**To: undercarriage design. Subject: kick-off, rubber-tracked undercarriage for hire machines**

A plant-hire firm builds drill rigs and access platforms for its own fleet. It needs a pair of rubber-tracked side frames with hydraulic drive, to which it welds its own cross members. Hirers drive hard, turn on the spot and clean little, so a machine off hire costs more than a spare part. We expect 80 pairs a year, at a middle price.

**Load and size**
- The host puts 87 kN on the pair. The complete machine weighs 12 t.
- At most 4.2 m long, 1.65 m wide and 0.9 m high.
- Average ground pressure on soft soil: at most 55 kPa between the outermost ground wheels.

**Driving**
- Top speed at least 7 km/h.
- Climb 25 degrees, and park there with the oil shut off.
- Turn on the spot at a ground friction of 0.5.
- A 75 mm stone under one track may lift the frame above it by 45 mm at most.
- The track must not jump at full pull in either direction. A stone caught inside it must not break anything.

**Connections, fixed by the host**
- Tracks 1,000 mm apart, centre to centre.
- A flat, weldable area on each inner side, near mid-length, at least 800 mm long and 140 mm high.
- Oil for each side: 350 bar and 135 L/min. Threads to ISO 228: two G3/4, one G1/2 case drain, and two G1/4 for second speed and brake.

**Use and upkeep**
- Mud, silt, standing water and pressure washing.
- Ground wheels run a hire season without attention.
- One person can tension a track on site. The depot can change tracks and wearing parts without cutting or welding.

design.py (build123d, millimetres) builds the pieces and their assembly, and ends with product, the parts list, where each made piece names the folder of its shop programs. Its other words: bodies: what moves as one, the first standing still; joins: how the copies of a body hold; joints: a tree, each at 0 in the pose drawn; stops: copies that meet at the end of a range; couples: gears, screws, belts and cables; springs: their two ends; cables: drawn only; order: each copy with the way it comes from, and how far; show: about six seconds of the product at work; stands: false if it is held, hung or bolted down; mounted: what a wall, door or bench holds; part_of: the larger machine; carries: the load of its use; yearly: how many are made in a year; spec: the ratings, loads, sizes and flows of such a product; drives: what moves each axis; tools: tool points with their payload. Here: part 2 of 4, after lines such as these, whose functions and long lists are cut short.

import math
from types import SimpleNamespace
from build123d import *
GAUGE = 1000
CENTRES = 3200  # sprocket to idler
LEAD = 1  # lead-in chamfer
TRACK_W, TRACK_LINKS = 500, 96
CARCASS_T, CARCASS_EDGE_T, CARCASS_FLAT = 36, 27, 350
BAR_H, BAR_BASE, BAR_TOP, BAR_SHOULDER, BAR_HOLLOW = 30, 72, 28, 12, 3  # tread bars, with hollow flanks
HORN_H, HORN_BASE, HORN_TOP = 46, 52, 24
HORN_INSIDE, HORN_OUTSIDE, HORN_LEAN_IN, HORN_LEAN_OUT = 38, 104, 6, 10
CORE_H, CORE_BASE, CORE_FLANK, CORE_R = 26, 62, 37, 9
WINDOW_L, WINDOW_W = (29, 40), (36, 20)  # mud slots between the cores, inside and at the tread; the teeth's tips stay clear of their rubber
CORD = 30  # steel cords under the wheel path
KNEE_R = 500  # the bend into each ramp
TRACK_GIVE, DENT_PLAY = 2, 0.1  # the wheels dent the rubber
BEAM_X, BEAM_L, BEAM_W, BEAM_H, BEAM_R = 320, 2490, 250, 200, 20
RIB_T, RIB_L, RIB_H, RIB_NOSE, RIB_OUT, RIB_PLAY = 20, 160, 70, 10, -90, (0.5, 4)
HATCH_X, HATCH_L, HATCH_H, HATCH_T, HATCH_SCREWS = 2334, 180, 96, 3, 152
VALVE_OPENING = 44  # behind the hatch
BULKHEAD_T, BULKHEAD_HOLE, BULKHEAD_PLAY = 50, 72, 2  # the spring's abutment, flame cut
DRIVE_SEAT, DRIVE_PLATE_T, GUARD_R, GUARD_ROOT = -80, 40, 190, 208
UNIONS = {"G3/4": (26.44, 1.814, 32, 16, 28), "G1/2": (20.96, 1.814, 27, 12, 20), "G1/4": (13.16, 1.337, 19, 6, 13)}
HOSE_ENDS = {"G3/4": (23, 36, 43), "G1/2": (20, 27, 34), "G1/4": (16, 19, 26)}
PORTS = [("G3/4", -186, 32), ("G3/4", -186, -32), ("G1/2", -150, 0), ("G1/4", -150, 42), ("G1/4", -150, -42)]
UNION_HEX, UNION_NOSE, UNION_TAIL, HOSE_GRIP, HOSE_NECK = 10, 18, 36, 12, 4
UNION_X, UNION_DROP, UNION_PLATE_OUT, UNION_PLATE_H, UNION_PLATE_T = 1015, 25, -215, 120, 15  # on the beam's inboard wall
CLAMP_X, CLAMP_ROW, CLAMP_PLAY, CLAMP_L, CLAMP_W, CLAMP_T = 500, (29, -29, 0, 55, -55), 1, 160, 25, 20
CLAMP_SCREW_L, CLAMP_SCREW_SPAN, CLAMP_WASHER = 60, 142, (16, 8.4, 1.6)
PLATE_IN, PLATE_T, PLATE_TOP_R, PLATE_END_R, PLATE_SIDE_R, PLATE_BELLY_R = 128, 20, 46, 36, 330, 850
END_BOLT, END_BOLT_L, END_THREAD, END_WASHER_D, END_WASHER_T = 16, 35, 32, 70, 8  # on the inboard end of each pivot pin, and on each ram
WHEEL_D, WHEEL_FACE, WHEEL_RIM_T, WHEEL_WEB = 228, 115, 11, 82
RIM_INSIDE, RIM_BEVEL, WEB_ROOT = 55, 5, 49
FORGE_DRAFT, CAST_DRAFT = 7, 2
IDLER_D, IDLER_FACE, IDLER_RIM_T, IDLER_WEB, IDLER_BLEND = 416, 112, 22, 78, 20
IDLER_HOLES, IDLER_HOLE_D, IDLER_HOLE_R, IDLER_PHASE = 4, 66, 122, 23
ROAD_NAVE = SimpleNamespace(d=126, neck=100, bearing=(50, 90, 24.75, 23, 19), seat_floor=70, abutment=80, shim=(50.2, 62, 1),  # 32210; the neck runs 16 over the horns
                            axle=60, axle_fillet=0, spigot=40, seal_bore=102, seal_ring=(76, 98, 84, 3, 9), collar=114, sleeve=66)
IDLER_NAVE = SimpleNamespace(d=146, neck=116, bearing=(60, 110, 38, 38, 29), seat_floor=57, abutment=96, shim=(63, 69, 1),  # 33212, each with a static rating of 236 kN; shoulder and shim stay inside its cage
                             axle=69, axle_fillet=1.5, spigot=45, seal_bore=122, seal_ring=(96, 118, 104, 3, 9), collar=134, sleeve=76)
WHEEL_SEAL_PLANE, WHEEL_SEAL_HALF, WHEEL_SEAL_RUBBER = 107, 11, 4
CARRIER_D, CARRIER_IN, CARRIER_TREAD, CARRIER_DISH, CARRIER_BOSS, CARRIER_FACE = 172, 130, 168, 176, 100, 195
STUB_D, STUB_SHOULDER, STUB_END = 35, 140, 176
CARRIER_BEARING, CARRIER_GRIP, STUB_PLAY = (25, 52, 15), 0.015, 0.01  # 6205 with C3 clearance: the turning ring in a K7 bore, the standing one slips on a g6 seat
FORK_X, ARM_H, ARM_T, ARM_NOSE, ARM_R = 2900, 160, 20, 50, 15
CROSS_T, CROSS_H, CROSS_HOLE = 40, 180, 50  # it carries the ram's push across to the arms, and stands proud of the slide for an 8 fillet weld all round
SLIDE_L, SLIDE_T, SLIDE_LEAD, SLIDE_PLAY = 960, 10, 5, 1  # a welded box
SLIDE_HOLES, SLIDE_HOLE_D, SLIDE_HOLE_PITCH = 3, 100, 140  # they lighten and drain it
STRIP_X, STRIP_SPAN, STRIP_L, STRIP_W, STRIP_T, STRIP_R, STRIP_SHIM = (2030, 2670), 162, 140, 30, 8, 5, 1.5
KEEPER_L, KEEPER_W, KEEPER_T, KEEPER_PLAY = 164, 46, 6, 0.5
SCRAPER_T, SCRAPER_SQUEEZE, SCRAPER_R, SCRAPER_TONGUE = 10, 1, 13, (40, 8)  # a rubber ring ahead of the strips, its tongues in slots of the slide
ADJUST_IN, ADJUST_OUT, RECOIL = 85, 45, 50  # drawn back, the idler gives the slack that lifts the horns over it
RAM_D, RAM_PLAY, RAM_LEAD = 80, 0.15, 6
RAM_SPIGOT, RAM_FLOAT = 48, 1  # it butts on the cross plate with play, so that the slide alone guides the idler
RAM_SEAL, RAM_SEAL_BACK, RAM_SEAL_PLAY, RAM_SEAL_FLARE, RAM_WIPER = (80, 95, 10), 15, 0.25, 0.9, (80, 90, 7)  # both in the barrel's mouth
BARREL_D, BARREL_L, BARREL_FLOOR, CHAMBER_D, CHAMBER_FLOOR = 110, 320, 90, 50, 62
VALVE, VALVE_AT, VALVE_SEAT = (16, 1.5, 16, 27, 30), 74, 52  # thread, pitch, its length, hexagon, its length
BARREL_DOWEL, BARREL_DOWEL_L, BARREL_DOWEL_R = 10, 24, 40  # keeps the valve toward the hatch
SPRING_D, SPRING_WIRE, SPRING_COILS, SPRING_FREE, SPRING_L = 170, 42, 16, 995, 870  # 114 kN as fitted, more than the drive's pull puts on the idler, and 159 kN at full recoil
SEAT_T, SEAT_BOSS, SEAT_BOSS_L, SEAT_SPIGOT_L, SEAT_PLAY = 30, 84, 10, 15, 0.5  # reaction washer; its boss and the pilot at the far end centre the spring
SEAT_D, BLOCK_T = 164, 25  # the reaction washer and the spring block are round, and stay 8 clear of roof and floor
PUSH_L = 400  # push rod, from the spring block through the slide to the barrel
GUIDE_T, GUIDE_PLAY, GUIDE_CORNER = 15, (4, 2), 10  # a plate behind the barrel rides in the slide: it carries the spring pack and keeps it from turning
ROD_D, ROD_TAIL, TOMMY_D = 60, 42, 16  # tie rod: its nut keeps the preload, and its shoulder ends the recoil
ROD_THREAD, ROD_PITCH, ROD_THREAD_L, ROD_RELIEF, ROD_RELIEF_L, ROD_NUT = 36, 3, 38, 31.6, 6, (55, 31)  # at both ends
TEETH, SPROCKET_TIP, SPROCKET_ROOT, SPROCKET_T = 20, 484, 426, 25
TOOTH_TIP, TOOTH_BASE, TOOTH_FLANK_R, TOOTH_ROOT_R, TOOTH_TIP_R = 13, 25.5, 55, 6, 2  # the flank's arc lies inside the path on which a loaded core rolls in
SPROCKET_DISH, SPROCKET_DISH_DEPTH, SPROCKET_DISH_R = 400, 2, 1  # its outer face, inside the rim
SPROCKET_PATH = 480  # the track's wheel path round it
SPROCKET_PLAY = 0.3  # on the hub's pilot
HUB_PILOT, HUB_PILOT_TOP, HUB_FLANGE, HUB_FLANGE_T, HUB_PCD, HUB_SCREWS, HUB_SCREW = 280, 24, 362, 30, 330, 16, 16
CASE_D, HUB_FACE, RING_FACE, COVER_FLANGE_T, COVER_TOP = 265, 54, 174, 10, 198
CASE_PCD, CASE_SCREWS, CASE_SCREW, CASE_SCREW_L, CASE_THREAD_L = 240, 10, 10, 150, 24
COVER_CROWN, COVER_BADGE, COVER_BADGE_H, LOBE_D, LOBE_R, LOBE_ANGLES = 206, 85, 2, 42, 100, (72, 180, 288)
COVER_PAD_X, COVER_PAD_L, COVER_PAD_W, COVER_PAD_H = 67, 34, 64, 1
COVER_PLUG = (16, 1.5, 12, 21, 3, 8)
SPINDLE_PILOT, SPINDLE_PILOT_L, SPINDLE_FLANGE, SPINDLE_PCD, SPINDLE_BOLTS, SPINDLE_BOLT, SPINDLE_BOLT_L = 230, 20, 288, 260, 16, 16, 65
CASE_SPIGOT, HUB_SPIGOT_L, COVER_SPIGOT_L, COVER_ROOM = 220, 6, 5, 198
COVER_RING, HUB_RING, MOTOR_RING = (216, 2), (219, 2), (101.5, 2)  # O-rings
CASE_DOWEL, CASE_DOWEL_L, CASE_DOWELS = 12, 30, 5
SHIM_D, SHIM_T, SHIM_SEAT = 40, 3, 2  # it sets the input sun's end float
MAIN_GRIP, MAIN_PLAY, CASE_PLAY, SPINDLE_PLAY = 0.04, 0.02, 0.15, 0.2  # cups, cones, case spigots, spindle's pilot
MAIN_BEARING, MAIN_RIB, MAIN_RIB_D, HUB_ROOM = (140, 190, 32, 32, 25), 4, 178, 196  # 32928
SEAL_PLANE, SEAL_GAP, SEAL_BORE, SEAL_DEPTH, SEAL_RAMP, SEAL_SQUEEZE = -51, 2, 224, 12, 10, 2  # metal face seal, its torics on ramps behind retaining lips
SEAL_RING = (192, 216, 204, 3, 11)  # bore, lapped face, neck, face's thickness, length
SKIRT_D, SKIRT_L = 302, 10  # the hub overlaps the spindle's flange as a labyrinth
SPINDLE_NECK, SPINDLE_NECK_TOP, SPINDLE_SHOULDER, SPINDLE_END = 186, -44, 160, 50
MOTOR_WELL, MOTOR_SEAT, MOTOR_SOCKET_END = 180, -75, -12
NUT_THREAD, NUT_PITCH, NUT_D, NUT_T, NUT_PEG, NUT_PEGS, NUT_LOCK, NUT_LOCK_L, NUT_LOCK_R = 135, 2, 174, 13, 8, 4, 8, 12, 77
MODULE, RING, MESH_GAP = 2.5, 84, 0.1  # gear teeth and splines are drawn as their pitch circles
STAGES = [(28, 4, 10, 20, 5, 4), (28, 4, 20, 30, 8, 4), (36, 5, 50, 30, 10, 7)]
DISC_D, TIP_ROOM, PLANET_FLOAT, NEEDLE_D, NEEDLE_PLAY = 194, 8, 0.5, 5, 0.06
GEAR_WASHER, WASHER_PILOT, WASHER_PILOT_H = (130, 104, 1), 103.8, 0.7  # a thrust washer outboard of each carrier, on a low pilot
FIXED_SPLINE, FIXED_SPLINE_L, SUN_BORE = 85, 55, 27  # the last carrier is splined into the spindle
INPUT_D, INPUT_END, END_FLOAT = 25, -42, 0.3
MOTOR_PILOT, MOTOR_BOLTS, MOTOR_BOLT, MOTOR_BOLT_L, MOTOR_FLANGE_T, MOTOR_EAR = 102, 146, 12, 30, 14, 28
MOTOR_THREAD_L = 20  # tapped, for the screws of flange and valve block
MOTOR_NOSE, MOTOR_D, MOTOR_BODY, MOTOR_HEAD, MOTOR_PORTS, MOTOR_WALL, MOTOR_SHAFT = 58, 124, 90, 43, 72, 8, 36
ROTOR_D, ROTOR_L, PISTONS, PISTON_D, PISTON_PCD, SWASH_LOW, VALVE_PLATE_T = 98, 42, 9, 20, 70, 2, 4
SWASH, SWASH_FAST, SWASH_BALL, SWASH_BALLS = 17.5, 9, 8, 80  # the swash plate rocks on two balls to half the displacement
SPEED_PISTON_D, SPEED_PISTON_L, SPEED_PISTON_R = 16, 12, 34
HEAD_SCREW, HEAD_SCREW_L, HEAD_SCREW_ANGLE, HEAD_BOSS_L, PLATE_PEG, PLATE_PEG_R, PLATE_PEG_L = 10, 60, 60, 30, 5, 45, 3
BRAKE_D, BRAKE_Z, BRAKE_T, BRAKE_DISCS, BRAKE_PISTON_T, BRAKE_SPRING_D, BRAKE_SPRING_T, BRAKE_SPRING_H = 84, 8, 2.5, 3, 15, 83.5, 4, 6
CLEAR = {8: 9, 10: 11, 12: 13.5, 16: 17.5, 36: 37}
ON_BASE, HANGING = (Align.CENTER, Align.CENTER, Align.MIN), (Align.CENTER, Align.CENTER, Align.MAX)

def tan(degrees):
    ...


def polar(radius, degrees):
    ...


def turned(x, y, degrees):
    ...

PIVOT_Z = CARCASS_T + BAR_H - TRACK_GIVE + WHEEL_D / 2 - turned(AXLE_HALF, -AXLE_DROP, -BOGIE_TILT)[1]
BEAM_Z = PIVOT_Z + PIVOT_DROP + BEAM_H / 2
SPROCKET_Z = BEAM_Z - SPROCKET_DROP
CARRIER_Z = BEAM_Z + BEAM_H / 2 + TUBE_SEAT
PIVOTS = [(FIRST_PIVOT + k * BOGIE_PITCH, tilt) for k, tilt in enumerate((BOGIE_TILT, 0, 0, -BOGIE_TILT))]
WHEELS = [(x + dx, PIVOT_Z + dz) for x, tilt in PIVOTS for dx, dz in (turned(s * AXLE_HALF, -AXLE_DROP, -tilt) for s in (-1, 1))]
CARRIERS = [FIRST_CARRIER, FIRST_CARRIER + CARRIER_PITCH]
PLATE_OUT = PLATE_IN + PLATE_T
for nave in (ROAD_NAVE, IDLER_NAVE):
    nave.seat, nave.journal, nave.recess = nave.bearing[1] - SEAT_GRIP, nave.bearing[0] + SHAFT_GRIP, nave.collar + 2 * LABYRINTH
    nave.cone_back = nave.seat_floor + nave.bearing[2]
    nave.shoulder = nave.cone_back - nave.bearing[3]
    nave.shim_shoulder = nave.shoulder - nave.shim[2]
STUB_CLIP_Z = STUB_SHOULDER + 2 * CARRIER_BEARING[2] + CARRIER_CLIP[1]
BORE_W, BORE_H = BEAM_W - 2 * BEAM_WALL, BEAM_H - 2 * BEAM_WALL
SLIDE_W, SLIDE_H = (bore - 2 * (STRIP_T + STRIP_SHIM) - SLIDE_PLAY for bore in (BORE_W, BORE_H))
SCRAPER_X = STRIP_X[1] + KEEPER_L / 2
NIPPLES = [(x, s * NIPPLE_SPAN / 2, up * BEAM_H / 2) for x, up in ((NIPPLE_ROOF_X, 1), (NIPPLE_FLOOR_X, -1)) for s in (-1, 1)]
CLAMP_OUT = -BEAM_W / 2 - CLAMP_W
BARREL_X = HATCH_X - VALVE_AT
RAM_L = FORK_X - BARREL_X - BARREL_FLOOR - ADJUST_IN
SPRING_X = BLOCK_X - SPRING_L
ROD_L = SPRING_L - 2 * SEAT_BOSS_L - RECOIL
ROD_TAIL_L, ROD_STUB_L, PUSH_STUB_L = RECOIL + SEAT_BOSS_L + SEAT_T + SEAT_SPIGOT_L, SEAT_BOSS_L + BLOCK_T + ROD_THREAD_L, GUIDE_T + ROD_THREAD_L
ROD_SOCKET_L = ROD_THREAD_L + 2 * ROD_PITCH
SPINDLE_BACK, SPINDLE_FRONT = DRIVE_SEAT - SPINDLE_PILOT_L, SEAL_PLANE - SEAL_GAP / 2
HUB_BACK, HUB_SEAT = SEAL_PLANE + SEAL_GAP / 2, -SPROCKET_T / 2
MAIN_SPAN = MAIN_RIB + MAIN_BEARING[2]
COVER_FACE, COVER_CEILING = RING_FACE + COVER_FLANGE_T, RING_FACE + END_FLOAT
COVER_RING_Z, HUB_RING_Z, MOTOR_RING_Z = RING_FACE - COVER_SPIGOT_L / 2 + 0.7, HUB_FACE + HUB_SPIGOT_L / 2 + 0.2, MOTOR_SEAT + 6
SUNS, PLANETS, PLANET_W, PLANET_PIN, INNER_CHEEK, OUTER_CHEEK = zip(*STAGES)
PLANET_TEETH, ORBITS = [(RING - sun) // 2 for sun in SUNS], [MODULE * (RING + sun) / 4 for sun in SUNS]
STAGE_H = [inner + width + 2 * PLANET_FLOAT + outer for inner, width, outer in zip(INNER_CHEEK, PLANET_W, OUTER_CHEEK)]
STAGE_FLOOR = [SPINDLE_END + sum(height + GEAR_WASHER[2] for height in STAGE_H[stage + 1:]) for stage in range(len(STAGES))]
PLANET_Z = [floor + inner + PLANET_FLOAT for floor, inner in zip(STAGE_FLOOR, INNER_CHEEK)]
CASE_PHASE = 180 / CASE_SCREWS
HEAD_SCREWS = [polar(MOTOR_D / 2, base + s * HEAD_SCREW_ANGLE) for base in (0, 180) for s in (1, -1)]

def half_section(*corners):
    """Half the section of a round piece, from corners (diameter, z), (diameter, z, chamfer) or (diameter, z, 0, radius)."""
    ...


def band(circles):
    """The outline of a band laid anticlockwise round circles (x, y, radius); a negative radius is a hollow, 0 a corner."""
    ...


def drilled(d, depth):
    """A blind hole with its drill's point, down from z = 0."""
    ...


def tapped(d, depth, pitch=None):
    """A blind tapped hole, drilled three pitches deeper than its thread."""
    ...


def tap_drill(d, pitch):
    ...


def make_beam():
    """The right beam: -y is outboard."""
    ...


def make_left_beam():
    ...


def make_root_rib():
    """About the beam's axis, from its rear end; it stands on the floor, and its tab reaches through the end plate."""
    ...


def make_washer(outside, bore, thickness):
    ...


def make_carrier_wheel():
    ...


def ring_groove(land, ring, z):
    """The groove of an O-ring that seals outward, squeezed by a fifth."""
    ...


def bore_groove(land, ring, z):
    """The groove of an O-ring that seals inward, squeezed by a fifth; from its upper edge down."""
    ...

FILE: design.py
def slide_plate(width):
    """From the cross plate back, with the slot for a tongue of the scraper."""
    with BuildSketch() as outline:
        Rectangle(SLIDE_L, width, align=(Align.MAX, Align.CENTER))
        with Locations((SCRAPER_X - FORK_X, 0)):
            Rectangle(SCRAPER_T, SCRAPER_TONGUE[0], align=(Align.MIN, Align.CENTER), mode=Mode.SUBTRACT)
    return outline.sketch


def make_slide_side():
    """Its slot lets a key reach the grease valve at every setting."""
    with BuildPart() as side:
        with BuildSketch():
            add(slide_plate(SLIDE_H - 2 * SLIDE_T))
            with Locations((HATCH_X - FORK_X + (ADJUST_IN - ADJUST_OUT) / 2, 0)):
                SlotCenterToCenter(ADJUST_IN + ADJUST_OUT, VALVE_OPENING, mode=Mode.SUBTRACT)
        extrude(amount=SLIDE_T)
    return side.part


def make_slide_top():
    with BuildPart() as top:
        with BuildSketch() as outline:
            add(slide_plate(SLIDE_W))
            chamfer(outline.vertices().group_by(Axis.X)[0], SLIDE_LEAD)
            with Locations((sum(STRIP_X) / 2 - FORK_X, 0)):
                with GridLocations(SLIDE_HOLE_PITCH, 0, SLIDE_HOLES, 1):
                    Circle(SLIDE_HOLE_D / 2, mode=Mode.SUBTRACT)
        extrude(amount=SLIDE_T)
    return top.part


def make_guide_strip(thickness=STRIP_T):
    with BuildPart() as strip:
        with BuildSketch():
            RectangleRounded(STRIP_L, STRIP_W, STRIP_R)
        extrude(amount=thickness)
    return strip.part


def make_strip_shim():
    return make_guide_strip(STRIP_SHIM)


def make_strip_keeper():
    with BuildPart() as keeper:
        with BuildSketch():
            RectangleRounded(KEEPER_L, KEEPER_W, STRIP_R)
            RectangleRounded(STRIP_L + KEEPER_PLAY, STRIP_W + KEEPER_PLAY, STRIP_R, mode=Mode.SUBTRACT)
        extrude(amount=KEEPER_T)
    return keeper.part


def make_scraper():
    """Drawn as cut, before the beam squeezes it."""
    wide, deep = SCRAPER_TONGUE
    with BuildPart() as scraper:
        with BuildSketch():
            RectangleRounded(BORE_W + 2 * SCRAPER_SQUEEZE, BORE_H + 2 * SCRAPER_SQUEEZE, SCRAPER_R)
            Rectangle(SLIDE_W, SLIDE_H, mode=Mode.SUBTRACT)
            with GridLocations(0, SLIDE_H - deep, 1, 2):
                Rectangle(wide, deep)
            with GridLocations(SLIDE_W - deep, 0, 2, 1):
                Rectangle(deep, wide)
        extrude(amount=SCRAPER_T)
    return scraper.part


def make_ram():
    """From its tip in the barrel to its spigot in the cross plate."""
    d, end = RAM_D - RAM_PLAY, RAM_L + CROSS_T + RAM_FLOAT
    with BuildPart() as ram:
        revolve(half_section((0, 0), (d - 2 * RAM_LEAD * tan(20), 0), (d, RAM_LEAD), (d, RAM_L, LEAD), (RAM_SPIGOT, RAM_L), (RAM_SPIGOT, end, LEAD), (0, end)), Axis.Z)
        with Locations((0, 0, end)):
            add(tapped(END_BOLT, END_THREAD), mode=Mode.SUBTRACT)
    return ram.part


def rod_socket():
    """The tapped hole for a rod's stub, from its floor to its mouth at z = 0."""
    core, floor = tap_drill(ROD_THREAD, ROD_PITCH), ROD_SOCKET_L + 2 * ROD_PITCH
    return [(0, floor), (core, floor), (core, ROD_SOCKET_L), (ROD_THREAD, ROD_SOCKET_L), (ROD_THREAD, 0)]


def rod_stub(shoulder, length):
    """From a rod's body over its shoulder and the thread's relief to the tip."""
    tip = shoulder + length
    run_out = tip - ROD_THREAD_L - 2 * ROD_PITCH
    relief = [(ROD_THREAD, run_out), (ROD_RELIEF, run_out), (ROD_RELIEF, run_out + ROD_RELIEF_L), (ROD_THREAD, run_out + ROD_RELIEF_L)]
    return [(ROD_D, shoulder, LEAD), (ROD_THREAD, shoulder, 0, 0.5), *relief, (ROD_THREAD, tip, 2 * LEAD), (0, tip)]


def make_barrel():
    wiper, heel = BARREL_L - RAM_WIPER[2], BARREL_L - RAM_SEAL_BACK
    lips = heel - RAM_SEAL[2] - RAM_SEAL_PLAY
    mouth = [(RAM_WIPER[1], BARREL_L, 0.5), (RAM_WIPER[1], wiper), (RAM_D, wiper, LEAD), (RAM_D, heel), (RAM_SEAL[1], heel), (RAM_SEAL[1], lips), (RAM_D, lips)]
    with BuildPart() as barrel:
        revolve(half_section(*rod_socket(), (BARREL_D, 0, LEAD), (BARREL_D, BARREL_L, 2 * LEAD),
                             *mouth, (RAM_D, BARREL_FLOOR), (CHAMBER_D, BARREL_FLOOR), (CHAMBER_D, CHAMBER_FLOOR), (0, CHAMBER_FLOOR)), Axis.Z)
        with Locations((VALVE_SEAT, 0, VALVE_AT)):
            Box(BARREL_D, BARREL_D, 2 * VALVE[0] + 4, align=(Align.MIN, Align.CENTER, Align.CENTER), mode=Mode.SUBTRACT)
        with Locations(Plane.YZ.shift_origin((0, 0, VALVE_AT))):
            Cylinder(VALVE[0] / 2, BARREL_D, align=ON_BASE, mode=Mode.SUBTRACT)
        with Locations(Pos(-BARREL_DOWEL_R, 0) * Rot(180, 0, 0)):
            add(drilled(BARREL_DOWEL, BARREL_DOWEL_L / 2 + 2), mode=Mode.SUBTRACT)
    return barrel.part


def make_reaction_washer():
    bore, spigot, top = ROD_TAIL + SEAT_PLAY, BULKHEAD_HOLE - BULKHEAD_PLAY, SEAT_T + SEAT_BOSS_L
    with BuildPart() as washer:
        revolve(half_section((bore, -SEAT_SPIGOT_L), (spigot, -SEAT_SPIGOT_L, 3 * LEAD), (spigot, 0), (SEAT_D, 0, LEAD), (SEAT_D, SEAT_T, LEAD), (SEAT_BOSS, SEAT_T), (SEAT_BOSS, top, LEAD),
                             (bore, top, LEAD)), Axis.Z)
    return washer.part


def make_recoil_spring():
    return make_washer(SPRING_D, SPRING_D - 2 * SPRING_WIRE, SPRING_L)


def make_spring_block():
    return make_washer(SEAT_D, CLEAR[ROD_THREAD], BLOCK_T)


def make_guide_plate():
    with BuildPart() as plate:
        with BuildSketch() as outline:
            Rectangle(SLIDE_W - 2 * SLIDE_T - GUIDE_PLAY[0], SLIDE_H - 2 * SLIDE_T - GUIDE_PLAY[1])
            chamfer(outline.vertices(), GUIDE_CORNER)
            Circle(CLEAR[ROD_THREAD] / 2, mode=Mode.SUBTRACT)
            with Locations((-BARREL_DOWEL_R, 0)):
                Circle(BARREL_DOWEL / 2, mode=Mode.SUBTRACT)
        extrude(amount=GUIDE_T)
    return plate.part


def make_push_rod():
    """From the spring block. Its stub is screwed into the barrel and clamps the guide plate."""
    with BuildPart() as rod:
        revolve(half_section(*rod_socket(), (ROD_D, 0, LEAD), *rod_stub(PUSH_L, PUSH_STUB_L)), Axis.Z)
        with Locations(Plane.YZ.shift_origin((0, 0, PUSH_L - ROD_D))):
            Cylinder(TOMMY_D / 2, ROD_D + 2, mode=Mode.SUBTRACT)
    return rod.part


def make_spring_pilot():
    return make_washer(SEAT_BOSS, CLEAR[ROD_THREAD], SEAT_BOSS_L)


def make_tie_rod():
    """From the shoulder that ends the recoil. Its stub is screwed into the push rod and clamps the spring's pilot and block."""
    nut_seat, tail_end = -ROD_TAIL_L, -ROD_TAIL_L - ROD_THREAD_L
    tail = [(0, tail_end), (ROD_THREAD, tail_end, 2 * LEAD), (ROD_THREAD, nut_seat - ROD_RELIEF_L), (ROD_RELIEF, nut_seat - ROD_RELIEF_L), (ROD_RELIEF, nut_seat), (ROD_TAIL, nut_seat, 0.5), (ROD_TAIL, 0, 0, LEAD)]
    with BuildPart() as rod:
        revolve(half_section(*tail, (ROD_D, 0, LEAD), *rod_stub(ROD_L, ROD_STUB_L)), Axis.Z)
        with Locations(Plane.YZ.shift_origin((0, 0, ROD_L - ROD_D))):
            Cylinder(TOMMY_D / 2, ROD_D + 2, mode=Mode.SUBTRACT)
    return rod.part


# Sprocket
def make_sprocket():
    tip, root = math.sqrt(SPROCKET_TIP**2 - TOOTH_TIP**2) / 2, math.sqrt(SPROCKET_ROOT**2 - TOOTH_BASE**2) / 2
    tooth = [(root, -TOOTH_BASE / 2), (tip, -TOOTH_TIP / 2), (tip, TOOTH_TIP / 2), (root, TOOTH_BASE / 2)]
    with BuildPart() as sprocket:
        with BuildSketch() as outline:
            with BuildLine():
                for k in range(TEETH):
                    foot, crest, crest_end, foot_end = (turned(x, y, 360 * k / TEETH) for x, y in tooth)
                    RadiusArc(foot, crest, -TOOTH_FLANK_R)
                    Line(crest, crest_end)
                    RadiusArc(crest_end, foot_end, -TOOTH_FLANK_R)
                    Line(foot_end, turned(*tooth[0], 360 * (k + 1) / TEETH))
            make_face()
            fillet(outline.vertices().filter_by(lambda v: math.hypot(v.X, v.Y) < (tip + root) / 2), TOOTH_ROOT_R)
            fillet(outline.vertices().filter_by(lambda v: math.hypot(v.X, v.Y) > tip), TOOTH_TIP_R)
            Circle((HUB_PILOT + SPROCKET_PLAY) / 2, mode=Mode.SUBTRACT)
            with PolarLocations(HUB_PCD / 2, HUB_SCREWS):
                Circle(CLEAR[HUB_SCREW] / 2, mode=Mode.SUBTRACT)
        extrude(amount=SPROCKET_T / 2, both=True)
        with Locations((0, 0, SPROCKET_T / 2)):
            Hole(SPROCKET_DISH / 2, SPROCKET_DISH_DEPTH)
        fillet(sprocket.faces().filter_by(Plane.XY).sort_by(Axis.Z)[1].outer_wire().edges(), SPROCKET_DISH_R)
    return sprocket.part


# Travel drive, bought whole
def seal_seat(way):
    """One housing of the face seal, from its retaining lip down its ramp."""
    mouth, start, floor = (SEAL_PLANE + way * z for z in (SEAL_GAP / 2, SEAL_RING[3], SEAL_GAP / 2 + SEAL_DEPTH))
    return [(SEAL_BORE - 2, mouth, 0.5), (SEAL_BORE - 2, start - way), (SEAL_BORE, start), (SEAL_BORE - 2 * abs(floor - start) * tan(SEAL_RAMP), floor)]


def make_spindle():
    seat, pilot, floor = MAIN_BEARING[0] - MAIN_PLAY, SPINDLE_PILOT - SPINDLE_PLAY, SPINDLE_FRONT - SEAL_DEPTH
    inside = [(FIXED_SPLINE, SPINDLE_END), (FIXED_SPLINE, MOTOR_SOCKET_END), (MOTOR_PILOT, MOTOR_SOCKET_END), *bore_groove(MOTOR_PILOT, MOTOR_RING, MOTOR_RING_Z),
              (MOTOR_PILOT, MOTOR_SEAT, LEAD), (MOTOR_WELL, MOTOR_SEAT), (MOTOR_WELL, SPINDLE_BACK, LEAD)]
    flange = [(pilot, SPINDLE_BACK, LEAD), (pilot, DRIVE_SEAT), (SPINDLE_FLANGE, DRIVE_SEAT, LEAD), (SPINDLE_FLANGE, SPINDLE_FRONT, LEAD), *seal_seat(-1)]
    nose = [(SPINDLE_NECK, floor), (SPINDLE_NECK, SPINDLE_NECK_TOP, LEAD), (SPINDLE_SHOULDER, SPINDLE_NECK_TOP), (SPINDLE_SHOULDER, -MAIN_SPAN), (seat, -MAIN_SPAN), (seat, MAIN_SPAN - 2, LEAD),
            (NUT_THREAD, MAIN_SPAN - 2), (NUT_THREAD, SPINDLE_END, 1.5 * LEAD)]
    with BuildPart() as spindle:
        revolve(half_section(*inside, *flange, *nose), Axis.Z)
        with Locations((0, 0, SPINDLE_FRONT)):
            with PolarLocations(SPINDLE_PCD / 2, SPINDLE_BOLTS):
                Hole(SPINDLE_BOLT / 2, SPINDLE_FRONT - DRIVE_SEAT)
        with Locations([Pos(0, s * MOTOR_BOLTS / 2, MOTOR_SEAT) * Rot(180, 0, 0) for s in (1, -1)]):
            add(tapped(MOTOR_BOLT, MOTOR_THREAD_L), mode=Mode.SUBTRACT)
    return spindle.part


def make_hub():
    seat, spigot, back, recess = MAIN_BEARING[1] - MAIN_GRIP, CASE_SPIGOT - CASE_PLAY, HUB_SEAT - HUB_FLANGE_T, HUB_BACK + SEAL_DEPTH
    top, mouth = HUB_FACE + HUB_SPIGOT_L, MAIN_RIB + MAIN_BEARING[4] + 2
    inside = [(HUB_ROOM, top), (HUB_ROOM, mouth), (seat, mouth, LEAD), (seat, MAIN_RIB), (MAIN_RIB_D, MAIN_RIB), (MAIN_RIB_D, -MAIN_RIB), (seat, -MAIN_RIB), (seat, recess, LEAD),
              *reversed(seal_seat(1))]
    skirt = [(SPINDLE_FLANGE + SEAL_GAP, HUB_BACK), (SPINDLE_FLANGE + SEAL_GAP, HUB_BACK - SKIRT_L), (SKIRT_D, HUB_BACK - SKIRT_L, LEAD), (SKIRT_D, back, 0, 3)]
    outside = [*skirt, (HUB_FLANGE, back), (HUB_FLANGE, HUB_SEAT), (HUB_PILOT, HUB_SEAT), (HUB_PILOT, HUB_PILOT_TOP, LEAD),
               (CASE_D, HUB_PILOT_TOP), (CASE_D, HUB_FACE), (spigot, HUB_FACE), (spigot, top, LEAD)]
    with BuildPart() as hub:
        revolve(half_section(*inside, *outside), Axis.Z)
        with Locations((0, 0, HUB_SEAT)):
            with PolarLocations(HUB_PCD / 2, HUB_SCREWS):
                Hole(HUB_SCREW / 2, HUB_FLANGE_T)
        with Locations((0, 0, HUB_FACE)):
            with PolarLocations(CASE_PCD / 2, CASE_SCREWS, CASE_PHASE):
                add(tapped(CASE_SCREW, CASE_THREAD_L), mode=Mode.SUBTRACT)
            with PolarLocations(CASE_PCD / 2, CASE_DOWELS):
                add(drilled(CASE_DOWEL, CASE_DOWEL_L / 2 + 2), mode=Mode.SUBTRACT)
    return hub.part


def make_ring_gear():
    low, high = HUB_FACE + HUB_SPIGOT_L + 0.5, RING_FACE - COVER_SPIGOT_L - 0.5
    with BuildPart() as ring:
        revolve(half_section((CASE_D, HUB_FACE, LEAD), (CASE_D, RING_FACE, LEAD), (CASE_SPIGOT, RING_FACE, LEAD), (CASE_SPIGOT, high), (MODULE * RING, high), (MODULE * RING, low),
                             (CASE_SPIGOT, low), *bore_groove(CASE_SPIGOT, HUB_RING, HUB_RING_Z), (CASE_SPIGOT, HUB_FACE, LEAD)), Axis.Z)
        with Locations((0, 0, RING_FACE)):
            with PolarLocations(CASE_PCD / 2, CASE_SCREWS, CASE_PHASE):
                Hole(CLEAR[CASE_SCREW] / 2)
        with Locations(Pos(0, 0, HUB_FACE) * Rot(180, 0, 0)):
            with PolarLocations(CASE_PCD / 2, CASE_DOWELS):
                add(drilled(CASE_DOWEL, CASE_DOWEL_L / 2 + 2), mode=Mode.SUBTRACT)
    return ring.part


def cover_crown(height):
    """The raised middle of the gear cover with its three lobes, as cast, that high above the flange."""
    lean = height * tan(CAST_DRAFT)
    with BuildPart() as crown:
        with Locations((0, 0, COVER_FACE)):
            Cone(COVER_CROWN / 2, COVER_CROWN / 2 - lean, height, align=ON_BASE)
            with Locations([polar(LOBE_R, angle) for angle in LOBE_ANGLES]):
                Cone(LOBE_D / 2, LOBE_D / 2 - lean, height, align=ON_BASE)
        fillet(crown.edges().filter_by(lambda e: e.bounding_box().size.Z > height / 2 and LOBE_R < math.hypot(*tuple(e.center())[:2]) < COVER_CROWN / 2 + 1 and abs(e.center().Y) > 1), 8)
        with Locations((0, 0, COVER_FACE)):
            Cylinder(CASE_D / 2 - LEAD, LEAD, align=HANGING)
        fillet(crown.faces().filter_by(Plane.XY).sort_by(Axis.Z)[1].inner_wires()[0].edges(), 3)
    return crown.part


def make_gear_cover():
    spigot, low, shim = CASE_SPIGOT - CASE_PLAY, RING_FACE - COVER_SPIGOT_L, COVER_CEILING + SHIM_SEAT
    with BuildPart() as cover:
        revolve(half_section((0, shim), (SHIM_D, shim), (SHIM_D, COVER_CEILING), (COVER_ROOM, COVER_CEILING), (COVER_ROOM, low), (spigot, low, LEAD),
                             *ring_groove(spigot, COVER_RING, COVER_RING_Z), (spigot, RING_FACE), (CASE_D, RING_FACE, LEAD), (CASE_D, COVER_FACE), (0, COVER_FACE)), Axis.Z)
        add(cover_crown(COVER_TOP - COVER_FACE))
        with Locations((0, 0, COVER_TOP)):
            Cylinder(COVER_BADGE / 2, COVER_BADGE_H, align=ON_BASE)
            with Locations((COVER_PAD_X, 0)):
                Box(COVER_PAD_L, COVER_PAD_W, COVER_PAD_H, align=ON_BASE)
            with Locations([polar(LOBE_R, angle) for angle in LOBE_ANGLES[:2]]):  # filler and drain
                add(tapped(COVER_PLUG[0], COVER_TOP - COVER_CEILING - 2, COVER_PLUG[1]), mode=Mode.SUBTRACT)
        with Locations((0, 0, COVER_FACE)):
            with PolarLocations(CASE_PCD / 2, CASE_SCREWS, CASE_PHASE):
                Hole(CLEAR[CASE_SCREW] / 2)
    return cover.part


def make_wear_shim():
    with BuildPart() as shim:
        Cylinder(SHIM_D / 2, SHIM_T, align=ON_BASE)
    return shim.part


def make_ring_nut():
    with BuildPart() as nut:
        revolve(half_section((NUT_THREAD, 0), (NUT_D, 0, 4 * LEAD), (NUT_D, NUT_T, LEAD), (NUT_THREAD, NUT_T)), Axis.Z)
        with PolarLocations(NUT_LOCK_R, NUT_PEGS, 180 / NUT_PEGS):  # for a pin spanner
            Hole(NUT_PEG / 2)
        with Locations((NUT_LOCK_R, 0, NUT_T)):
            Hole(NUT_LOCK / 2)
    return nut.part


def make_planet_carrier(stage):
    """Two cheeks, with posts between the planets. The inner one is splined to the next sun, or, in the last stage, to the spindle."""
    floor, last, room = STAGE_FLOOR[stage], stage == len(STAGES) - 1, MODULE * SUNS[stage] + TIP_ROOM
    cheek, top, bore = floor + INNER_CHEEK[stage], floor + STAGE_H[stage], SUN_BORE if last else MODULE * SUNS[stage + 1]
    neck = [(bore, floor - FIXED_SPLINE_L), (FIXED_SPLINE, floor - FIXED_SPLINE_L, LEAD), (FIXED_SPLINE, floor)] if last else [(bore, floor)]
    pilot = [(WASHER_PILOT, top), (WASHER_PILOT, top + WASHER_PILOT_H), (room, top + WASHER_PILOT_H)]
    with BuildPart() as carrier:
        revolve(half_section(*neck, (DISC_D, floor), (DISC_D, top), *pilot, (room, cheek), (bore, cheek)), Axis.Z)
        with Locations((0, 0, cheek)):
            with PolarLocations(ORBITS[stage], PLANETS[stage]):
                Cylinder((MODULE * PLANET_TEETH[stage] + TIP_ROOM) / 2, PLANET_W[stage] + 2 * PLANET_FLOAT, align=ON_BASE, mode=Mode.SUBTRACT)
                Cylinder(PLANET_PIN[stage] / 2, 2 * STAGE_H[stage], mode=Mode.SUBTRACT)
    return carrier.part


def make_input_sun():
    d, low, end = MODULE * SUNS[0], PLANET_Z[0], COVER_CEILING + SHIM_SEAT - SHIM_T - END_FLOAT
    with BuildPart() as sun:
        revolve(half_section((0, INPUT_END), (INPUT_D, INPUT_END, LEAD), (INPUT_D, low), (d, low), (d, low + PLANET_W[0]), (INPUT_D, low + PLANET_W[0]), (INPUT_D, end, LEAD), (0, end)), Axis.Z)
    return sun.part


def make_sun(stage):
    """It reaches through the inner cheek of the carrier that drives it."""
    return make_washer(MODULE * SUNS[stage], SUN_BORE, PLANET_Z[stage - 1] - PLANET_FLOAT - PLANET_Z[stage])


def make_planet(stage):
    return make_washer(MODULE * PLANET_TEETH[stage] - 2 * MESH_GAP, PLANET_PIN[stage] + 2 * NEEDLE_D, PLANET_W[stage])


def make_needles(stage):
    return make_washer(PLANET_PIN[stage] + 2 * NEEDLE_D, PLANET_PIN[stage] + NEEDLE_PLAY, PLANET_W[stage])


def make_planet_pin(stage):
    with BuildPart() as pin:
        Cylinder(PLANET_PIN[stage] / 2, STAGE_H[stage], align=ON_BASE)
    return pin.part

# Track, bought
def track_circles(outward=0):
    """The wheel path round sprocket, road wheels, idler and carriers, or a line that far outside it."""
    r = WHEEL_D / 2

    def bend(end, low):
        """One wide arc touches both wheels of a tilted bogie; a tighter one leads on into the ramp."""
        reach = math.dist(end, low) ** 2 / (2 * (end[1] - low[1]))
        centre, share = (low[0], low[1] + reach), (KNEE_R - r) / reach
        return [(*(e + (c - e) * share for e, c in zip(end, centre)), KNEE_R), (*centre, reach + r)]

    rear, front = bend(WHEELS[0], WHEELS[1]), bend(WHEELS[-1], WHEELS[-2])
    lift = [(x, z - r - rear[1][2], -rear[1][2]) for x, z in (WHEELS[2], WHEELS[-3])]
    circles = [(0, SPROCKET_Z, SPROCKET_PATH / 2), *rear, *lift, *front[::-1], (CENTRES, BEAM_Z, IDLER_D / 2), *[(x, CARRIER_Z, CARRIER_D / 2) for x in CARRIERS[::-1]]]
    return [(x, z, radius - TRACK_GIVE + outward) for x, z, radius in circles]


def track_stations(shift):
    """A place at each pitch, on the wheel path: x along the track, y outward, z across."""
    cord = band(track_circles(CORD))
    first = cord.param_at_point((TRACK_GIVE - SPROCKET_PATH / 2 - CORD, SPROCKET_Z))
    sense = -math.copysign(1, cord.tangent_at(first).Y)
    places = []
    for k in range(TRACK_LINKS):
        along = (first + (k + shift) / TRACK_LINKS) % 1
        places.append(Plane(cord.position_at(along), x_dir=-sense * cord.tangent_at(along), z_dir=(0, 0, 1)).location * Pos(0, -CORD))
    return places


def tapered(base, top, inner, outer, y0, y1, hollow_by=0, radius=0):
    """A block from y0 to y1 that narrows along the track from base to top; across, it runs between the two (z at y0, z at y1)."""
    with BuildPart() as block:
        with BuildSketch() as outline:
            with BuildLine():
                Line((-base / 2, y0), (base / 2, y0))
                Line((-top / 2, y1), (top / 2, y1))
                for s in (1, -1):
                    SagittaArc((s * base / 2, y0), (s * top / 2, y1), s * hollow_by) if hollow_by else Line((s * base / 2, y0), (s * top / 2, y1))
            make_face()
            if radius:
                fillet(outline.vertices().filter_by(lambda v: abs(v.Y - y1) < 0.01), radius)
        extrude(amount=TRACK_W, both=True)
        with BuildSketch(Plane.YZ):
            Polygon((y0, inner[0]), (y0, outer[0]), (y1, outer[1]), (y1, inner[1]), align=None)
        extrude(amount=max(base, top), both=True, mode=Mode.INTERSECT)
    return block.part


def make_track():
    """Cores, horns and cords are vulcanised into one piece"""
    half, edge, sunk = TRACK_W / 2, CARCASS_T - CARCASS_EDGE_T, 3
    bar = tapered(BAR_BASE + sunk, BAR_TOP, (1 - half, BAR_SHOULDER - half), (half - 1, half - BAR_SHOULDER), CARCASS_T - sunk, CARCASS_T + BAR_H, BAR_HOLLOW)
    window = tapered(*WINDOW_L, [-w / 2 for w in WINDOW_W], [w / 2 for w in WINDOW_W], -sunk, CARCASS_T + BAR_H)
    with BuildPart() as core:
        add(tapered(HORN_BASE, HORN_TOP, (HORN_INSIDE / 2, HORN_INSIDE / 2 + HORN_LEAN_IN), (HORN_OUTSIDE / 2, HORN_OUTSIDE / 2 - HORN_LEAN_OUT), sunk, -HORN_H))
        mirror(about=Plane.XY)
        add(tapered(CORE_BASE, CORE_BASE - 2 * (CORE_H + sunk) * tan(CORE_FLANK), (-HORN_INSIDE / 2 - HORN_LEAN_IN,) * 2, (HORN_INSIDE / 2 + HORN_LEAN_IN,) * 2, sunk, -CORE_H, radius=CORE_R))
    path, carrier = band(track_circles()), make_carrier_wheel()
    with BuildPart() as track:
        with BuildSketch(Plane(path @ 0, x_dir=(0, 0, 1), z_dir=path % 0)):
            Polygon((-CARCASS_FLAT / 2, 0), (CARCASS_FLAT / 2, 0), (half, edge), (half, CARCASS_T), (-half, CARCASS_T), (-half, edge), align=None)
        sweep(path=path)
        with Locations(track_stations(0.5)):
            add(bar)
        with Locations(track_stations(0)):
            add(window, mode=Mode.SUBTRACT)
        with Locations(track_stations(0.5)):
            add(core.part)
        for places, d, face in [(WHEELS, WHEEL_D, WHEEL_FACE), ([(CENTRES, BEAM_Z)], IDLER_D, IDLER_FACE)]:
            with Locations([(*place, s * (RIM_INSIDE + face) / 2) for place in places for s in (1, -1)]):
                Cylinder(d / 2 + DENT_PLAY, face - RIM_INSIDE + 2 * LEAD, mode=Mode.SUBTRACT)
        with Locations([Pos(x, CARRIER_Z + DENT_PLAY) * way for x in CARRIERS for way in BOTH_WAYS]):
            add(carrier, mode=Mode.SUBTRACT)
    return track.part


# The travel drive's motor, with brake and valve block; z = 0 is the face of its flange. Spools and pilot drillings are left out
def motor_ports(sizes):
    return [(UNIONS[size], Plane.YZ.offset(MOTOR_PORTS).shift_origin((MOTOR_PORTS, up, across - MOTOR_SEAT))) for size, across, up in PORTS if size in sizes]


def hose_tail(size):
    thread, _, hexagon, bore, _ = size
    with BuildPart() as tail:
        with BuildSketch():
            RegularPolygon(hexagon / 2, 6, major_radius=False)
        extrude(amount=UNION_HEX)
        Cylinder(thread / 2, UNION_HEX + UNION_NOSE, align=ON_BASE)
        Cylinder(bore / 2, UNION_HEX + UNION_NOSE, align=ON_BASE, mode=Mode.SUBTRACT)
    return tail.part


def make_motor_case():
    room, pilot, shaft = MOTOR_D - 2 * MOTOR_WALL, MOTOR_PILOT - 0.05, MOTOR_SHAFT + 0.1
    with BuildPart() as case:
        revolve(half_section((0, -MOTOR_BODY), (MOTOR_D, -MOTOR_BODY), (MOTOR_D, 0), (pilot, 0), (pilot, MOTOR_NOSE, LEAD), (0, MOTOR_NOSE)), Axis.Z)
        with BuildSketch():
            waist = MOTOR_D / 2 - 1
            make_face(band([(waist - MOTOR_EAR, 0, MOTOR_EAR), (0, MOTOR_BOLTS / 2, MOTOR_EAR / 2), (MOTOR_EAR - waist, 0, MOTOR_EAR), (0, -MOTOR_BOLTS / 2, MOTOR_EAR / 2)]).edges())
            with GridLocations(0, MOTOR_BOLTS, 1, 2):
                Circle(CLEAR[MOTOR_BOLT] / 2, mode=Mode.SUBTRACT)
        extrude(amount=-MOTOR_FLANGE_T)
        with Locations((0, 0, -MOTOR_BODY)):
            Box(MOTOR_PORTS, MOTOR_D - MOTOR_WALL, MOTOR_BODY / 3 + 2, align=(Align.MIN, Align.CENTER, Align.MIN))
            with Locations(HEAD_SCREWS):
                Cylinder(HEAD_SCREW, HEAD_BOSS_L, align=ON_BASE)
                Cylinder(HEAD_SCREW / 2, MOTOR_THREAD_L, align=ON_BASE, mode=Mode.SUBTRACT)
        for size, place in motor_ports(("G1/2", "G1/4")):
            with Locations(place):
                add(hose_tail(size))
        brake_end = BRAKE_Z + 2 * BRAKE_DISCS * BRAKE_T + BRAKE_PISTON_T + BRAKE_SPRING_H
        revolve(half_section((0, -MOTOR_BODY), (room, -MOTOR_BODY), (room, -MOTOR_WALL), (shaft, -MOTOR_WALL), (shaft, BRAKE_Z), (BRAKE_D, BRAKE_Z), (BRAKE_D, brake_end),
                             (shaft, brake_end), (shaft, MOTOR_NOSE), (0, MOTOR_NOSE)), Axis.Z, mode=Mode.SUBTRACT)
        with Locations((0, 0, -MOTOR_WALL)):
            with GridLocations(0, SWASH_BALLS, 1, 2):
                Sphere(SWASH_BALL / 2)
            with Locations((-SPEED_PISTON_R, 0)):
                Cylinder(SPEED_PISTON_D / 2, SPEED_PISTON_L, align=ON_BASE, mode=Mode.SUBTRACT)
    return case.part


def make_valve_block():
    with BuildPart() as head:
        with BuildSketch(Plane.XY.offset(-MOTOR_BODY)):
            Circle(MOTOR_D / 2)
            Rectangle(MOTOR_PORTS, MOTOR_D - MOTOR_WALL, align=(Align.MIN, Align.CENTER))
            with Locations(HEAD_SCREWS):
                Circle(HEAD_SCREW)
                Circle(CLEAR[HEAD_SCREW] / 2, mode=Mode.SUBTRACT)
        extrude(amount=-MOTOR_HEAD)
        with Locations((0, 0, -MOTOR_BODY)):
            with PolarLocations(PLATE_PEG_R, 2):  # these hold the valve plate
                Cylinder(PLATE_PEG / 2, PLATE_PEG_L, align=ON_BASE)
            Hole((MOTOR_SHAFT + 0.1) / 2, MOTOR_WALL + 1)
        for size, place in motor_ports(("G3/4",)):
            with Locations(place):
                add(hose_tail(size))
                Cylinder(size[3] / 2, MOTOR_PORTS + size[3] / 2, align=HANGING, mode=Mode.SUBTRACT)
            with Locations((0, place.origin.Y, -MOTOR_BODY)):
                Hole(size[3] / 2 - 2, -MOTOR_BODY - place.origin.Z)
    return head.part


def make_valve_plate():
    with BuildPart() as plate:
        with BuildSketch():
            Circle(ROTOR_D / 2)
            Circle(MOTOR_SHAFT / 2 + 1, mode=Mode.SUBTRACT)
            with PolarLocations(PLATE_PEG_R, 2):
                Circle(PLATE_PEG / 2, mode=Mode.SUBTRACT)
            for start in (30, 210):
                with BuildLine(mode=Mode.PRIVATE):
                    kidney = CenterArc((0, 0), PISTON_PCD / 2, start, 120)
                SlotArc(kidney, PISTON_D / 2, mode=Mode.SUBTRACT)
        extrude(amount=VALVE_PLATE_T)
    return plate.part


def make_swash_plate():
    """At full displacement. The speed piston lifts its thin side until the relief behind its thick side lies on the case."""
    middle = SWASH_LOW + ROTOR_D / 2 * tan(SWASH)
    with BuildPart() as plate:
        Cylinder(ROTOR_D / 2, 2 * middle, align=HANGING)
        Cylinder(MOTOR_SHAFT / 2 + 4, 2 * middle, align=HANGING, mode=Mode.SUBTRACT)
        split(bisect_by=Plane.XY.offset(-middle).rotated((0, SWASH, 0)))
        split(bisect_by=Plane.XY.rotated((0, SWASH - SWASH_FAST, 0)), keep=Keep.BOTTOM)
        with GridLocations(0, SWASH_BALLS, 1, 2):
            Sphere(SWASH_BALL / 2 + 0.05, rotation=(0, 90, 0), mode=Mode.SUBTRACT)
    return plate.part


def make_motor_rotor():
    """Shaft, cylinder block and nine pistons, all drawn pushed home"""
    floor = VALVE_PLATE_T - MOTOR_BODY + 0.1
    shoes = -MOTOR_WALL - SWASH_LOW - (ROTOR_D + PISTON_PCD + PISTON_D) / 2 * tan(SWASH) - 0.5
    with BuildPart() as rotor:
        revolve(half_section((0, -MOTOR_BODY - MOTOR_WALL), (MOTOR_SHAFT, -MOTOR_BODY - MOTOR_WALL), (MOTOR_SHAFT, floor), (ROTOR_D, floor), (ROTOR_D, floor + ROTOR_L, 2 * LEAD),
                             (MOTOR_SHAFT, floor + ROTOR_L), (MOTOR_SHAFT, MOTOR_NOSE), (0, MOTOR_NOSE)), Axis.Z)
        with Locations((0, 0, floor)):
            with PolarLocations(PISTON_PCD / 2, PISTONS):
                Cylinder(PISTON_D / 2, shoes - floor, align=ON_BASE)
                Cylinder(PISTON_D / 4, ROTOR_L / 3, align=ON_BASE, mode=Mode.SUBTRACT)
        with Locations((0, 0, INPUT_END - END_FLOAT - MOTOR_SEAT)):  # the input sun's spline
            Cylinder(INPUT_D / 2, MOTOR_NOSE, align=ON_BASE, mode=Mode.SUBTRACT)
    return rotor.part


def make_brake_spring():
    rise = BRAKE_SPRING_H - BRAKE_SPRING_T
    with BuildPart() as spring:
        revolve(half_section((MOTOR_SHAFT + 5, rise), (BRAKE_SPRING_D, 0), (BRAKE_SPRING_D, BRAKE_SPRING_T), (MOTOR_SHAFT + 5, BRAKE_SPRING_H)), Axis.Z)
    return spring.part


# Standard parts
def make_bolt(d, length, hexagon, head):
    with BuildPart() as bolt:
        with BuildSketch():
            RegularPolygon(hexagon / 2, 6, major_radius=False)
        extrude(amount=head)
        revolve(half_section((0, 0), (1.2 * hexagon, 0), (1.2 * hexagon, head - 0.07 * hexagon), (0.96 * hexagon, head), (0, head)), Axis.Z, mode=Mode.INTERSECT)
        revolve(half_section((0, 0), (d, 0), (d, -length, 0.6), (0, -length)), Axis.Z)
    return bolt.part


def make_nut(d, hexagon, height):
    with BuildPart() as nut:
        with BuildSketch():
            RegularPolygon(hexagon / 2, 6, major_radius=False)
        extrude(amount=height)
        revolve(half_section((d, 0), (0.96 * hexagon, 0), (1.2 * hexagon, 0.07 * hexagon), (1.2 * hexagon, height - 0.07 * hexagon), (0.96 * hexagon, height), (d, height)), Axis.Z, mode=Mode.INTERSECT)
    return nut.part


def make_screw(d, length, head, height, key):
    """A screw, plug or (without a head) set screw with a hexagon socket."""
    top = [(d, 0), (head, 0), (head, height, height / 10)] if height else [(d, 0)]
    with BuildPart() as screw:
        revolve(half_section((0, -length), (d, -length, 0.6), *top, (0, height)), Axis.Z)
        with BuildSketch(Plane.XY.offset(height)):
            RegularPolygon(key / 2, 6, major_radius=False)
        extrude(amount=-0.55 * d, mode=Mode.SUBTRACT)
    return screw.part


def make_button_screw(d, length, head, key):
    height = 0.55 * d
    with BuildPart() as screw:
        revolve(half_section((0, -length), (d, -length, 0.6), (d, 0), (head, 0), (head, 0.15 * height), (0.8 * head, 0.65 * height, 0, d / 2), (0.7 * d, height), (0, height)), Axis.Z)
        with BuildSketch(Plane.XY.offset(height)):
            RegularPolygon(key / 2, 6, major_radius=False)
        extrude(amount=-0.7 * height, mode=Mode.SUBTRACT)
    return screw.part


def make_plug(size):
    return make_screw(size[0], *size[2:])


def make_dowel(d, length):
    with BuildPart() as pin:
        revolve(half_section((0, 0), (d, 0, d / 10), (d, length, d / 10), (0, length)), Axis.Z)
    return pin.part


def raceway(size, z):
    """The diameter of a taper roller bearing's outer raceway, z from the cup's back."""
    return size[1] - 0.4 * (size[1] - size[0]) + 2 * z * tan(15)


def make_cup(size):
    with BuildPart() as cup:
        revolve(half_section((raceway(size, 0), 0), (size[1], 0, LEAD), (size[1], size[4]), (raceway(size, size[4]), size[4])), Axis.Z)
    return cup.part


def make_cone(size, corner=0):
    """corner: the chamfer that clears a shoulder's fillet."""
    bore, outside, width, cone, cup = size
    front, rib, low, high = width - cone, bore + 0.24 * (outside - bore), width - 0.85 * cone, cup - 0.3
    with BuildPart() as ring:
        revolve(half_section((bore, front, corner) if corner else (bore, front), (rib, front), (rib, low), (raceway(size, low) - 0.08, low), (raceway(size, high) - 0.08, high),
                             (bore + 0.48 * (outside - bore), high + 1.5), (bore + 0.48 * (outside - bore), width), (bore, width, LEAD)), Axis.Z)
    return ring.part


def make_ball_ring(outer):
    bore, outside, width = CARRIER_BEARING
    split_d = 33.6
    return make_washer(outside, split_d + 0.1, width) if outer else make_washer(split_d, bore, width)


def make_circlip(size, in_bore):
    groove, thickness, lug, back = size
    r, way = groove / 2, -1 if in_bore else 1
    outer, inner = (r, r - 0.8 * back) if in_bore else (r + 0.8 * back, r)
    with BuildPart() as clip:
        with BuildSketch():
            with Locations((0, 0 if in_bore else 0.2 * back)):  # off centre: the ring thins toward its lugs
                Circle(outer)
            with Locations((0, -0.2 * back if in_bore else 0)):
                Circle(inner, mode=Mode.SUBTRACT)
            with Locations([(s * lug, -math.sqrt((r + way * lug / 2) ** 2 - lug**2)) for s in (1, -1)]):
                Circle(0.49 * lug)
                Circle(0.19 * lug, mode=Mode.SUBTRACT)
            Rectangle(1.4 * lug, 2 * r, align=(Align.CENTER, Align.MAX), mode=Mode.SUBTRACT)
        extrude(amount=thickness)
    return clip.part


def make_lip_seal(size):
    """The air side lies on z = 0. The lip is drawn as the shaft spreads it"""
    shaft, bore, width = size
    room = bore - shaft
    with BuildPart() as seal:
        revolve(half_section((shaft, 0), (bore, 0, 0.5), (bore, width, 0.5), (bore - 0.25 * room, width), (bore - 0.25 * room, 0.3 * width), (shaft + 0.35 * room, 0.3 * width),
                             (shaft + 0.4 * room, 0.9 * width), (shaft + 0.2 * room, 0.95 * width), (shaft, 0.72 * width), (shaft + 0.15 * room, 0.3 * width), (shaft, 0.1 * width)), Axis.Z)
    return seal.part


def make_u_cup():
    """The heel lies on z = 0; the inner lip is drawn as it stands before the ram spreads it."""
    rod, groove, width = RAM_SEAL
    middle = (rod + groove) / 2
    with BuildPart() as seal:
        revolve(half_section((rod, 0, 0.5), (groove, 0), (groove, width), (middle + 3, width), (middle, width / 2), (middle - 3, width), (rod - 2 * RAM_SEAL_FLARE, width), (rod, width / 2)), Axis.Z)
    return seal.part


def make_o_ring(size):
    with BuildPart() as ring:
        Torus((size[0] + size[1]) / 2 + 0.1 * size[1], size[1] / 2)
    return ring.part


def make_face_seal_ring(size, ramp=0):
    bore, face, neck, lip, length = size
    with BuildPart() as ring:
        revolve(half_section((bore, 0.5), (face - 8, 0), (face, 0), (face, lip), (neck, lip), (neck - 2 * (length - lip) * tan(ramp), length, 0.5), (bore, length)), Axis.Z)
    return ring.part


def make_face_seal_toric():
    """It stands into both ramps by its squeeze; its section is drawn as the seats flatten it"""
    neck, bore = SEAL_RING[2] - SEAL_SQUEEZE, SEAL_BORE + SEAL_SQUEEZE
    lip, floor = SEAL_RING[3], SEAL_GAP / 2 + SEAL_DEPTH
    lean = 2 * (floor - lip) * tan(SEAL_RAMP)
    with BuildPart() as toric:
        revolve(half_section((neck, lip, 0, 4), (bore, lip, 0, 4), (bore - lean, floor, 0, 4), (neck - lean, floor, 0, 4)), Axis.Z)
    return toric.part


def make_wheel_seal(nave):
    """The conical rubber spring of one half, between its ring's shoulder and the corner of the bore. Drawn as squeezed"""
    (neck, lip), bore, floor, land = nave.seal_ring[2:4], nave.seal_bore, WHEEL_SEAL_HALF, WHEEL_SEAL_RUBBER
    with BuildPart() as rubber:
        revolve(half_section((neck, lip), (neck + 2 * land, lip), (bore, floor - land), (bore, floor), (bore - 2 * land, floor), (neck, lip + land)), Axis.Z)
    return rubber.part


def make_nipple(thread=10, length=5.5, hexagon=11, body=3):
    with BuildPart() as nipple:
        with BuildSketch():
            RegularPolygon(hexagon / 2, 6, major_radius=False, rotation=30)
        extrude(amount=body)
        revolve(half_section((2.5, -length), (thread, -length, 0.6), (thread, 0), (6, 0), (6, body), (4.9, body + 1.4), (4.9, body + 2.8), (6.5, body + 3.8), (6.5, body + 4.9),
                             (3.2, body + 7.5), (0, body + 7.5), (0, 0), (2.5, 0)), Axis.Z)
    return nipple.part


def make_union(size):
    """Screwed through the union plate from behind; the host's hose goes on its far end."""
    thread, _, _, bore, _ = UNIONS[size]
    with BuildPart() as union:
        add(hose_tail(UNIONS[size]))
        revolve(half_section((bore, 0), (thread, 0), (thread, -UNION_TAIL, LEAD), (bore, -UNION_TAIL, LEAD)), Axis.Z)
    return union.part


def hose_end_length(size):
    return HOSE_ENDS[size][0] + HOSE_NECK + HOSE_ENDS[size][2]


def make_hose_end(size):
    """Swivel nut and crimped ferrule, from the nut's rim."""
    (thread, _, hexagon, bore, hose), (nut, ferrule, _) = UNIONS[size], HOSE_ENDS[size]
    seat, crimp, end = HOSE_GRIP + 1, nut + HOSE_NECK, hose_end_length(size)
    with BuildPart() as fitting:
        add(make_nut(thread, hexagon, nut))
        revolve(half_section((bore, seat), (thread, seat), (thread, nut), (hose - 2, nut), (hose - 2, crimp), (ferrule, crimp, LEAD), (ferrule, end, LEAD), (bore, end)), Axis.Z)
    return fitting.part


# Places. A side is -1 for the right frame and +1 for the left one, and is also the way outboard along y.
SIDES = (-1, 1)
SIDE_NAMES = ("right", "left")
FLIP = Rot(180, 0, 0)
BOTH_WAYS = (Pos(), FLIP)


def across(side, x, z, out=0):
    """z points outboard."""
    return Pos(x, side * (GAUGE / 2 + out), z) * Rot(-90 * side, 0, 0)


def upright(side, x, z, out=0, thickness=0):
    """For a plate that stands the same way up on both sides, from out to out + thickness."""
    return Pos(x, side * (GAUGE / 2 + out) + thickness * (side > 0), z) * Rot(90, 0, 0)


def ahead(side, x):
    """On the beam's axis: z points forward and x outboard."""
    return Plane((x, side * GAUGE / 2, BEAM_Z), x_dir=(0, side, 0), z_dir=(1, 0, 0)).location


def crosswise(side, x, thickness):
    """For a plate from x to x + thickness, about the beam's axis: x points outboard and y up."""
    return Plane((x + thickness * (side < 0), side * GAUGE / 2, BEAM_Z), x_dir=(0, side, 0), z_dir=(side, 0, 0)).location


def lengthwise(side, x):
    """On the beam's axis: x points forward and -y outboard."""
    return Pos(x, side * GAUGE / 2, BEAM_Z) * Rot(180 * (side > 0), 0, 0)


def rise(z):
    return Pos(0, 0, z)


def bolt_circle(diameter, count, z, phase=0):
    return [Pos(*polar(diameter / 2, phase + 360 * k / count), z) for k in range(count)]


BOGIES = [(side, x, tilt) for side in SIDES for x, tilt in PIVOTS]
HUBS = [(side, x, z) for side in SIDES for x, z in WHEELS] + [(side, CENTRES, BEAM_Z) for side in SIDES]
ROAD_WHEELS = len(SIDES) * len(WHEELS)
ROLLERS = [(side, x) for side in SIDES for x in CARRIERS]

if __name__ == "__main__":
    drives = [across(side, 0, SPROCKET_Z) for side in SIDES]
    motors = [drive * rise(MOTOR_SEAT) for drive in drives]
    brackets = [upright(side, x, PIVOT_Z) for side, x, _ in BOGIES]
    pivot_ends = [bracket * way for bracket in brackets for way in BOTH_WAYS]
    plates = [bracket * Rot(0, 0, -tilt) * Rot(0, turn, 0) for bracket, (_, _, tilt) in zip(brackets, BOGIES) for turn in (0, 180)]
    pins = [plates[2 * k + (side > 0)] for k, (side, _, _) in enumerate(BOGIES)]
    hubs = [upright(*hub) for hub in HUBS]
    hub_ends = [hub * way for hub in hubs for way in BOTH_WAYS]
    bolt_seats = [end * rise(PLATE_IN + (PLATE_T if k < 2 * ROAD_WHEELS else ARM_T)) for k, end in enumerate(hub_ends)]
    tubes = [upright(side, x, CARRIER_Z) for side, x in ROLLERS]
    stubs = [tube * way for tube in tubes for way in BOTH_WAYS]
    stub_bearings = [stub * rise(z) for stub in stubs for z in (STUB_SHOULDER, STUB_CLIP_Z - CARRIER_BEARING[2])]
    orbits = [[drive * place for drive in drives for place in bolt_circle(2 * orbit, count, 0)] for orbit, count in zip(ORBITS, PLANETS)]
    planets = [[orbit * rise(z) for orbit in stage] for stage, z in zip(orbits, PLANET_Z)]
    planet_pins = [[orbit * rise(z) for orbit in stage] for stage, z in zip(orbits, STAGE_FLOOR)]
    wheel_halves = hub_ends[:2 * ROAD_WHEELS] + [hub * Rot(0, 0, IDLER_PHASE) * way for hub in hubs[ROAD_WHEELS:] for way in BOTH_WAYS]
    necks = [ROAD_NAVE.neck if k < 2 * ROAD_WHEELS else IDLER_NAVE.neck for k in range(len(wheel_halves))]
    road_ends, idler_ends = hub_ends[:2 * ROAD_WHEELS], hub_ends[2 * ROAD_WHEELS:]
    wheel_seals, idler_seals = ([end * rise(WHEEL_SEAL_PLANE) * way for end in ends for way in BOTH_WAYS] for ends in (road_ends, idler_ends))
    end_seats = [pin * FLIP * rise(PLATE_OUT) for pin in pins] + [ahead(side, FORK_X + CROSS_T + RAM_FLOAT) for side in SIDES]
    mains = [drive * way * rise(MAIN_RIB) for drive in drives for way in BOTH_WAYS]
    seal_halves = [drive * rise(SEAL_PLANE) * way for drive in drives for way in BOTH_WAYS]
    barrels = [ahead(side, BARREL_X) for side in SIDES]
    rods = [ahead(side, SPRING_X + SEAT_BOSS_L + RECOIL) for side in SIDES]
    slide_faces = [way * Pos(0, s * STRIP_SPAN / 2, SLIDE_H / 2) for way in BOTH_WAYS for s in (1, -1)] + [Rot(turn, 0, 0) * rise(SLIDE_W / 2) for turn in (90, 270)]
    strips = [lengthwise(side, x) * face for side in SIDES for face in slide_faces for x in STRIP_X]
    clamp_seats = [across(side, CLAMP_X, BEAM_Z + s * CLAMP_SCREW_SPAN / 2, CLAMP_OUT - CLAMP_W) * FLIP for side in SIDES for s in (1, -1)]
    slide_nipples = [Pos(x, side * GAUGE / 2 + y, BEAM_Z + z) * BOTH_WAYS[z < 0] for side in SIDES for x, y, z in NIPPLES]
    outboard = Rot(0, 90, 0)

    def copies(piece, places):
        return [place * piece for place in places]

    def unions(size):
        return [Pos(UNION_X, side * (GAUGE / 2 + out), BEAM_Z - UNION_DROP + up) * Rot(0, -90, 0) for side in SIDES for kind, out, up in PORTS if kind == size]

    def hose_ends(size):
        tails = [motor * place.location for motor in motors for _, place in motor_ports((size,))] + unions(size)
        return copies(make_hose_end(size), [tail * rise(UNION_HEX + UNION_NOSE - HOSE_GRIP) for tail in tails])

    assembly = Compound(children=[
        Pos(BEAM_X, -GAUGE / 2, BEAM_Z) * make_beam(),  # Beam-1
        Pos(BEAM_X, GAUGE / 2, BEAM_Z) * make_left_beam(),  # Left beam-1
        *copies(make_root_rib(), [Pos(BEAM_X, s * (GAUGE / 2 + RIB_OUT), BEAM_Z) * Rot(turn, 0, 0) for s in SIDES for turn in (90, 270)]),  # Root rib
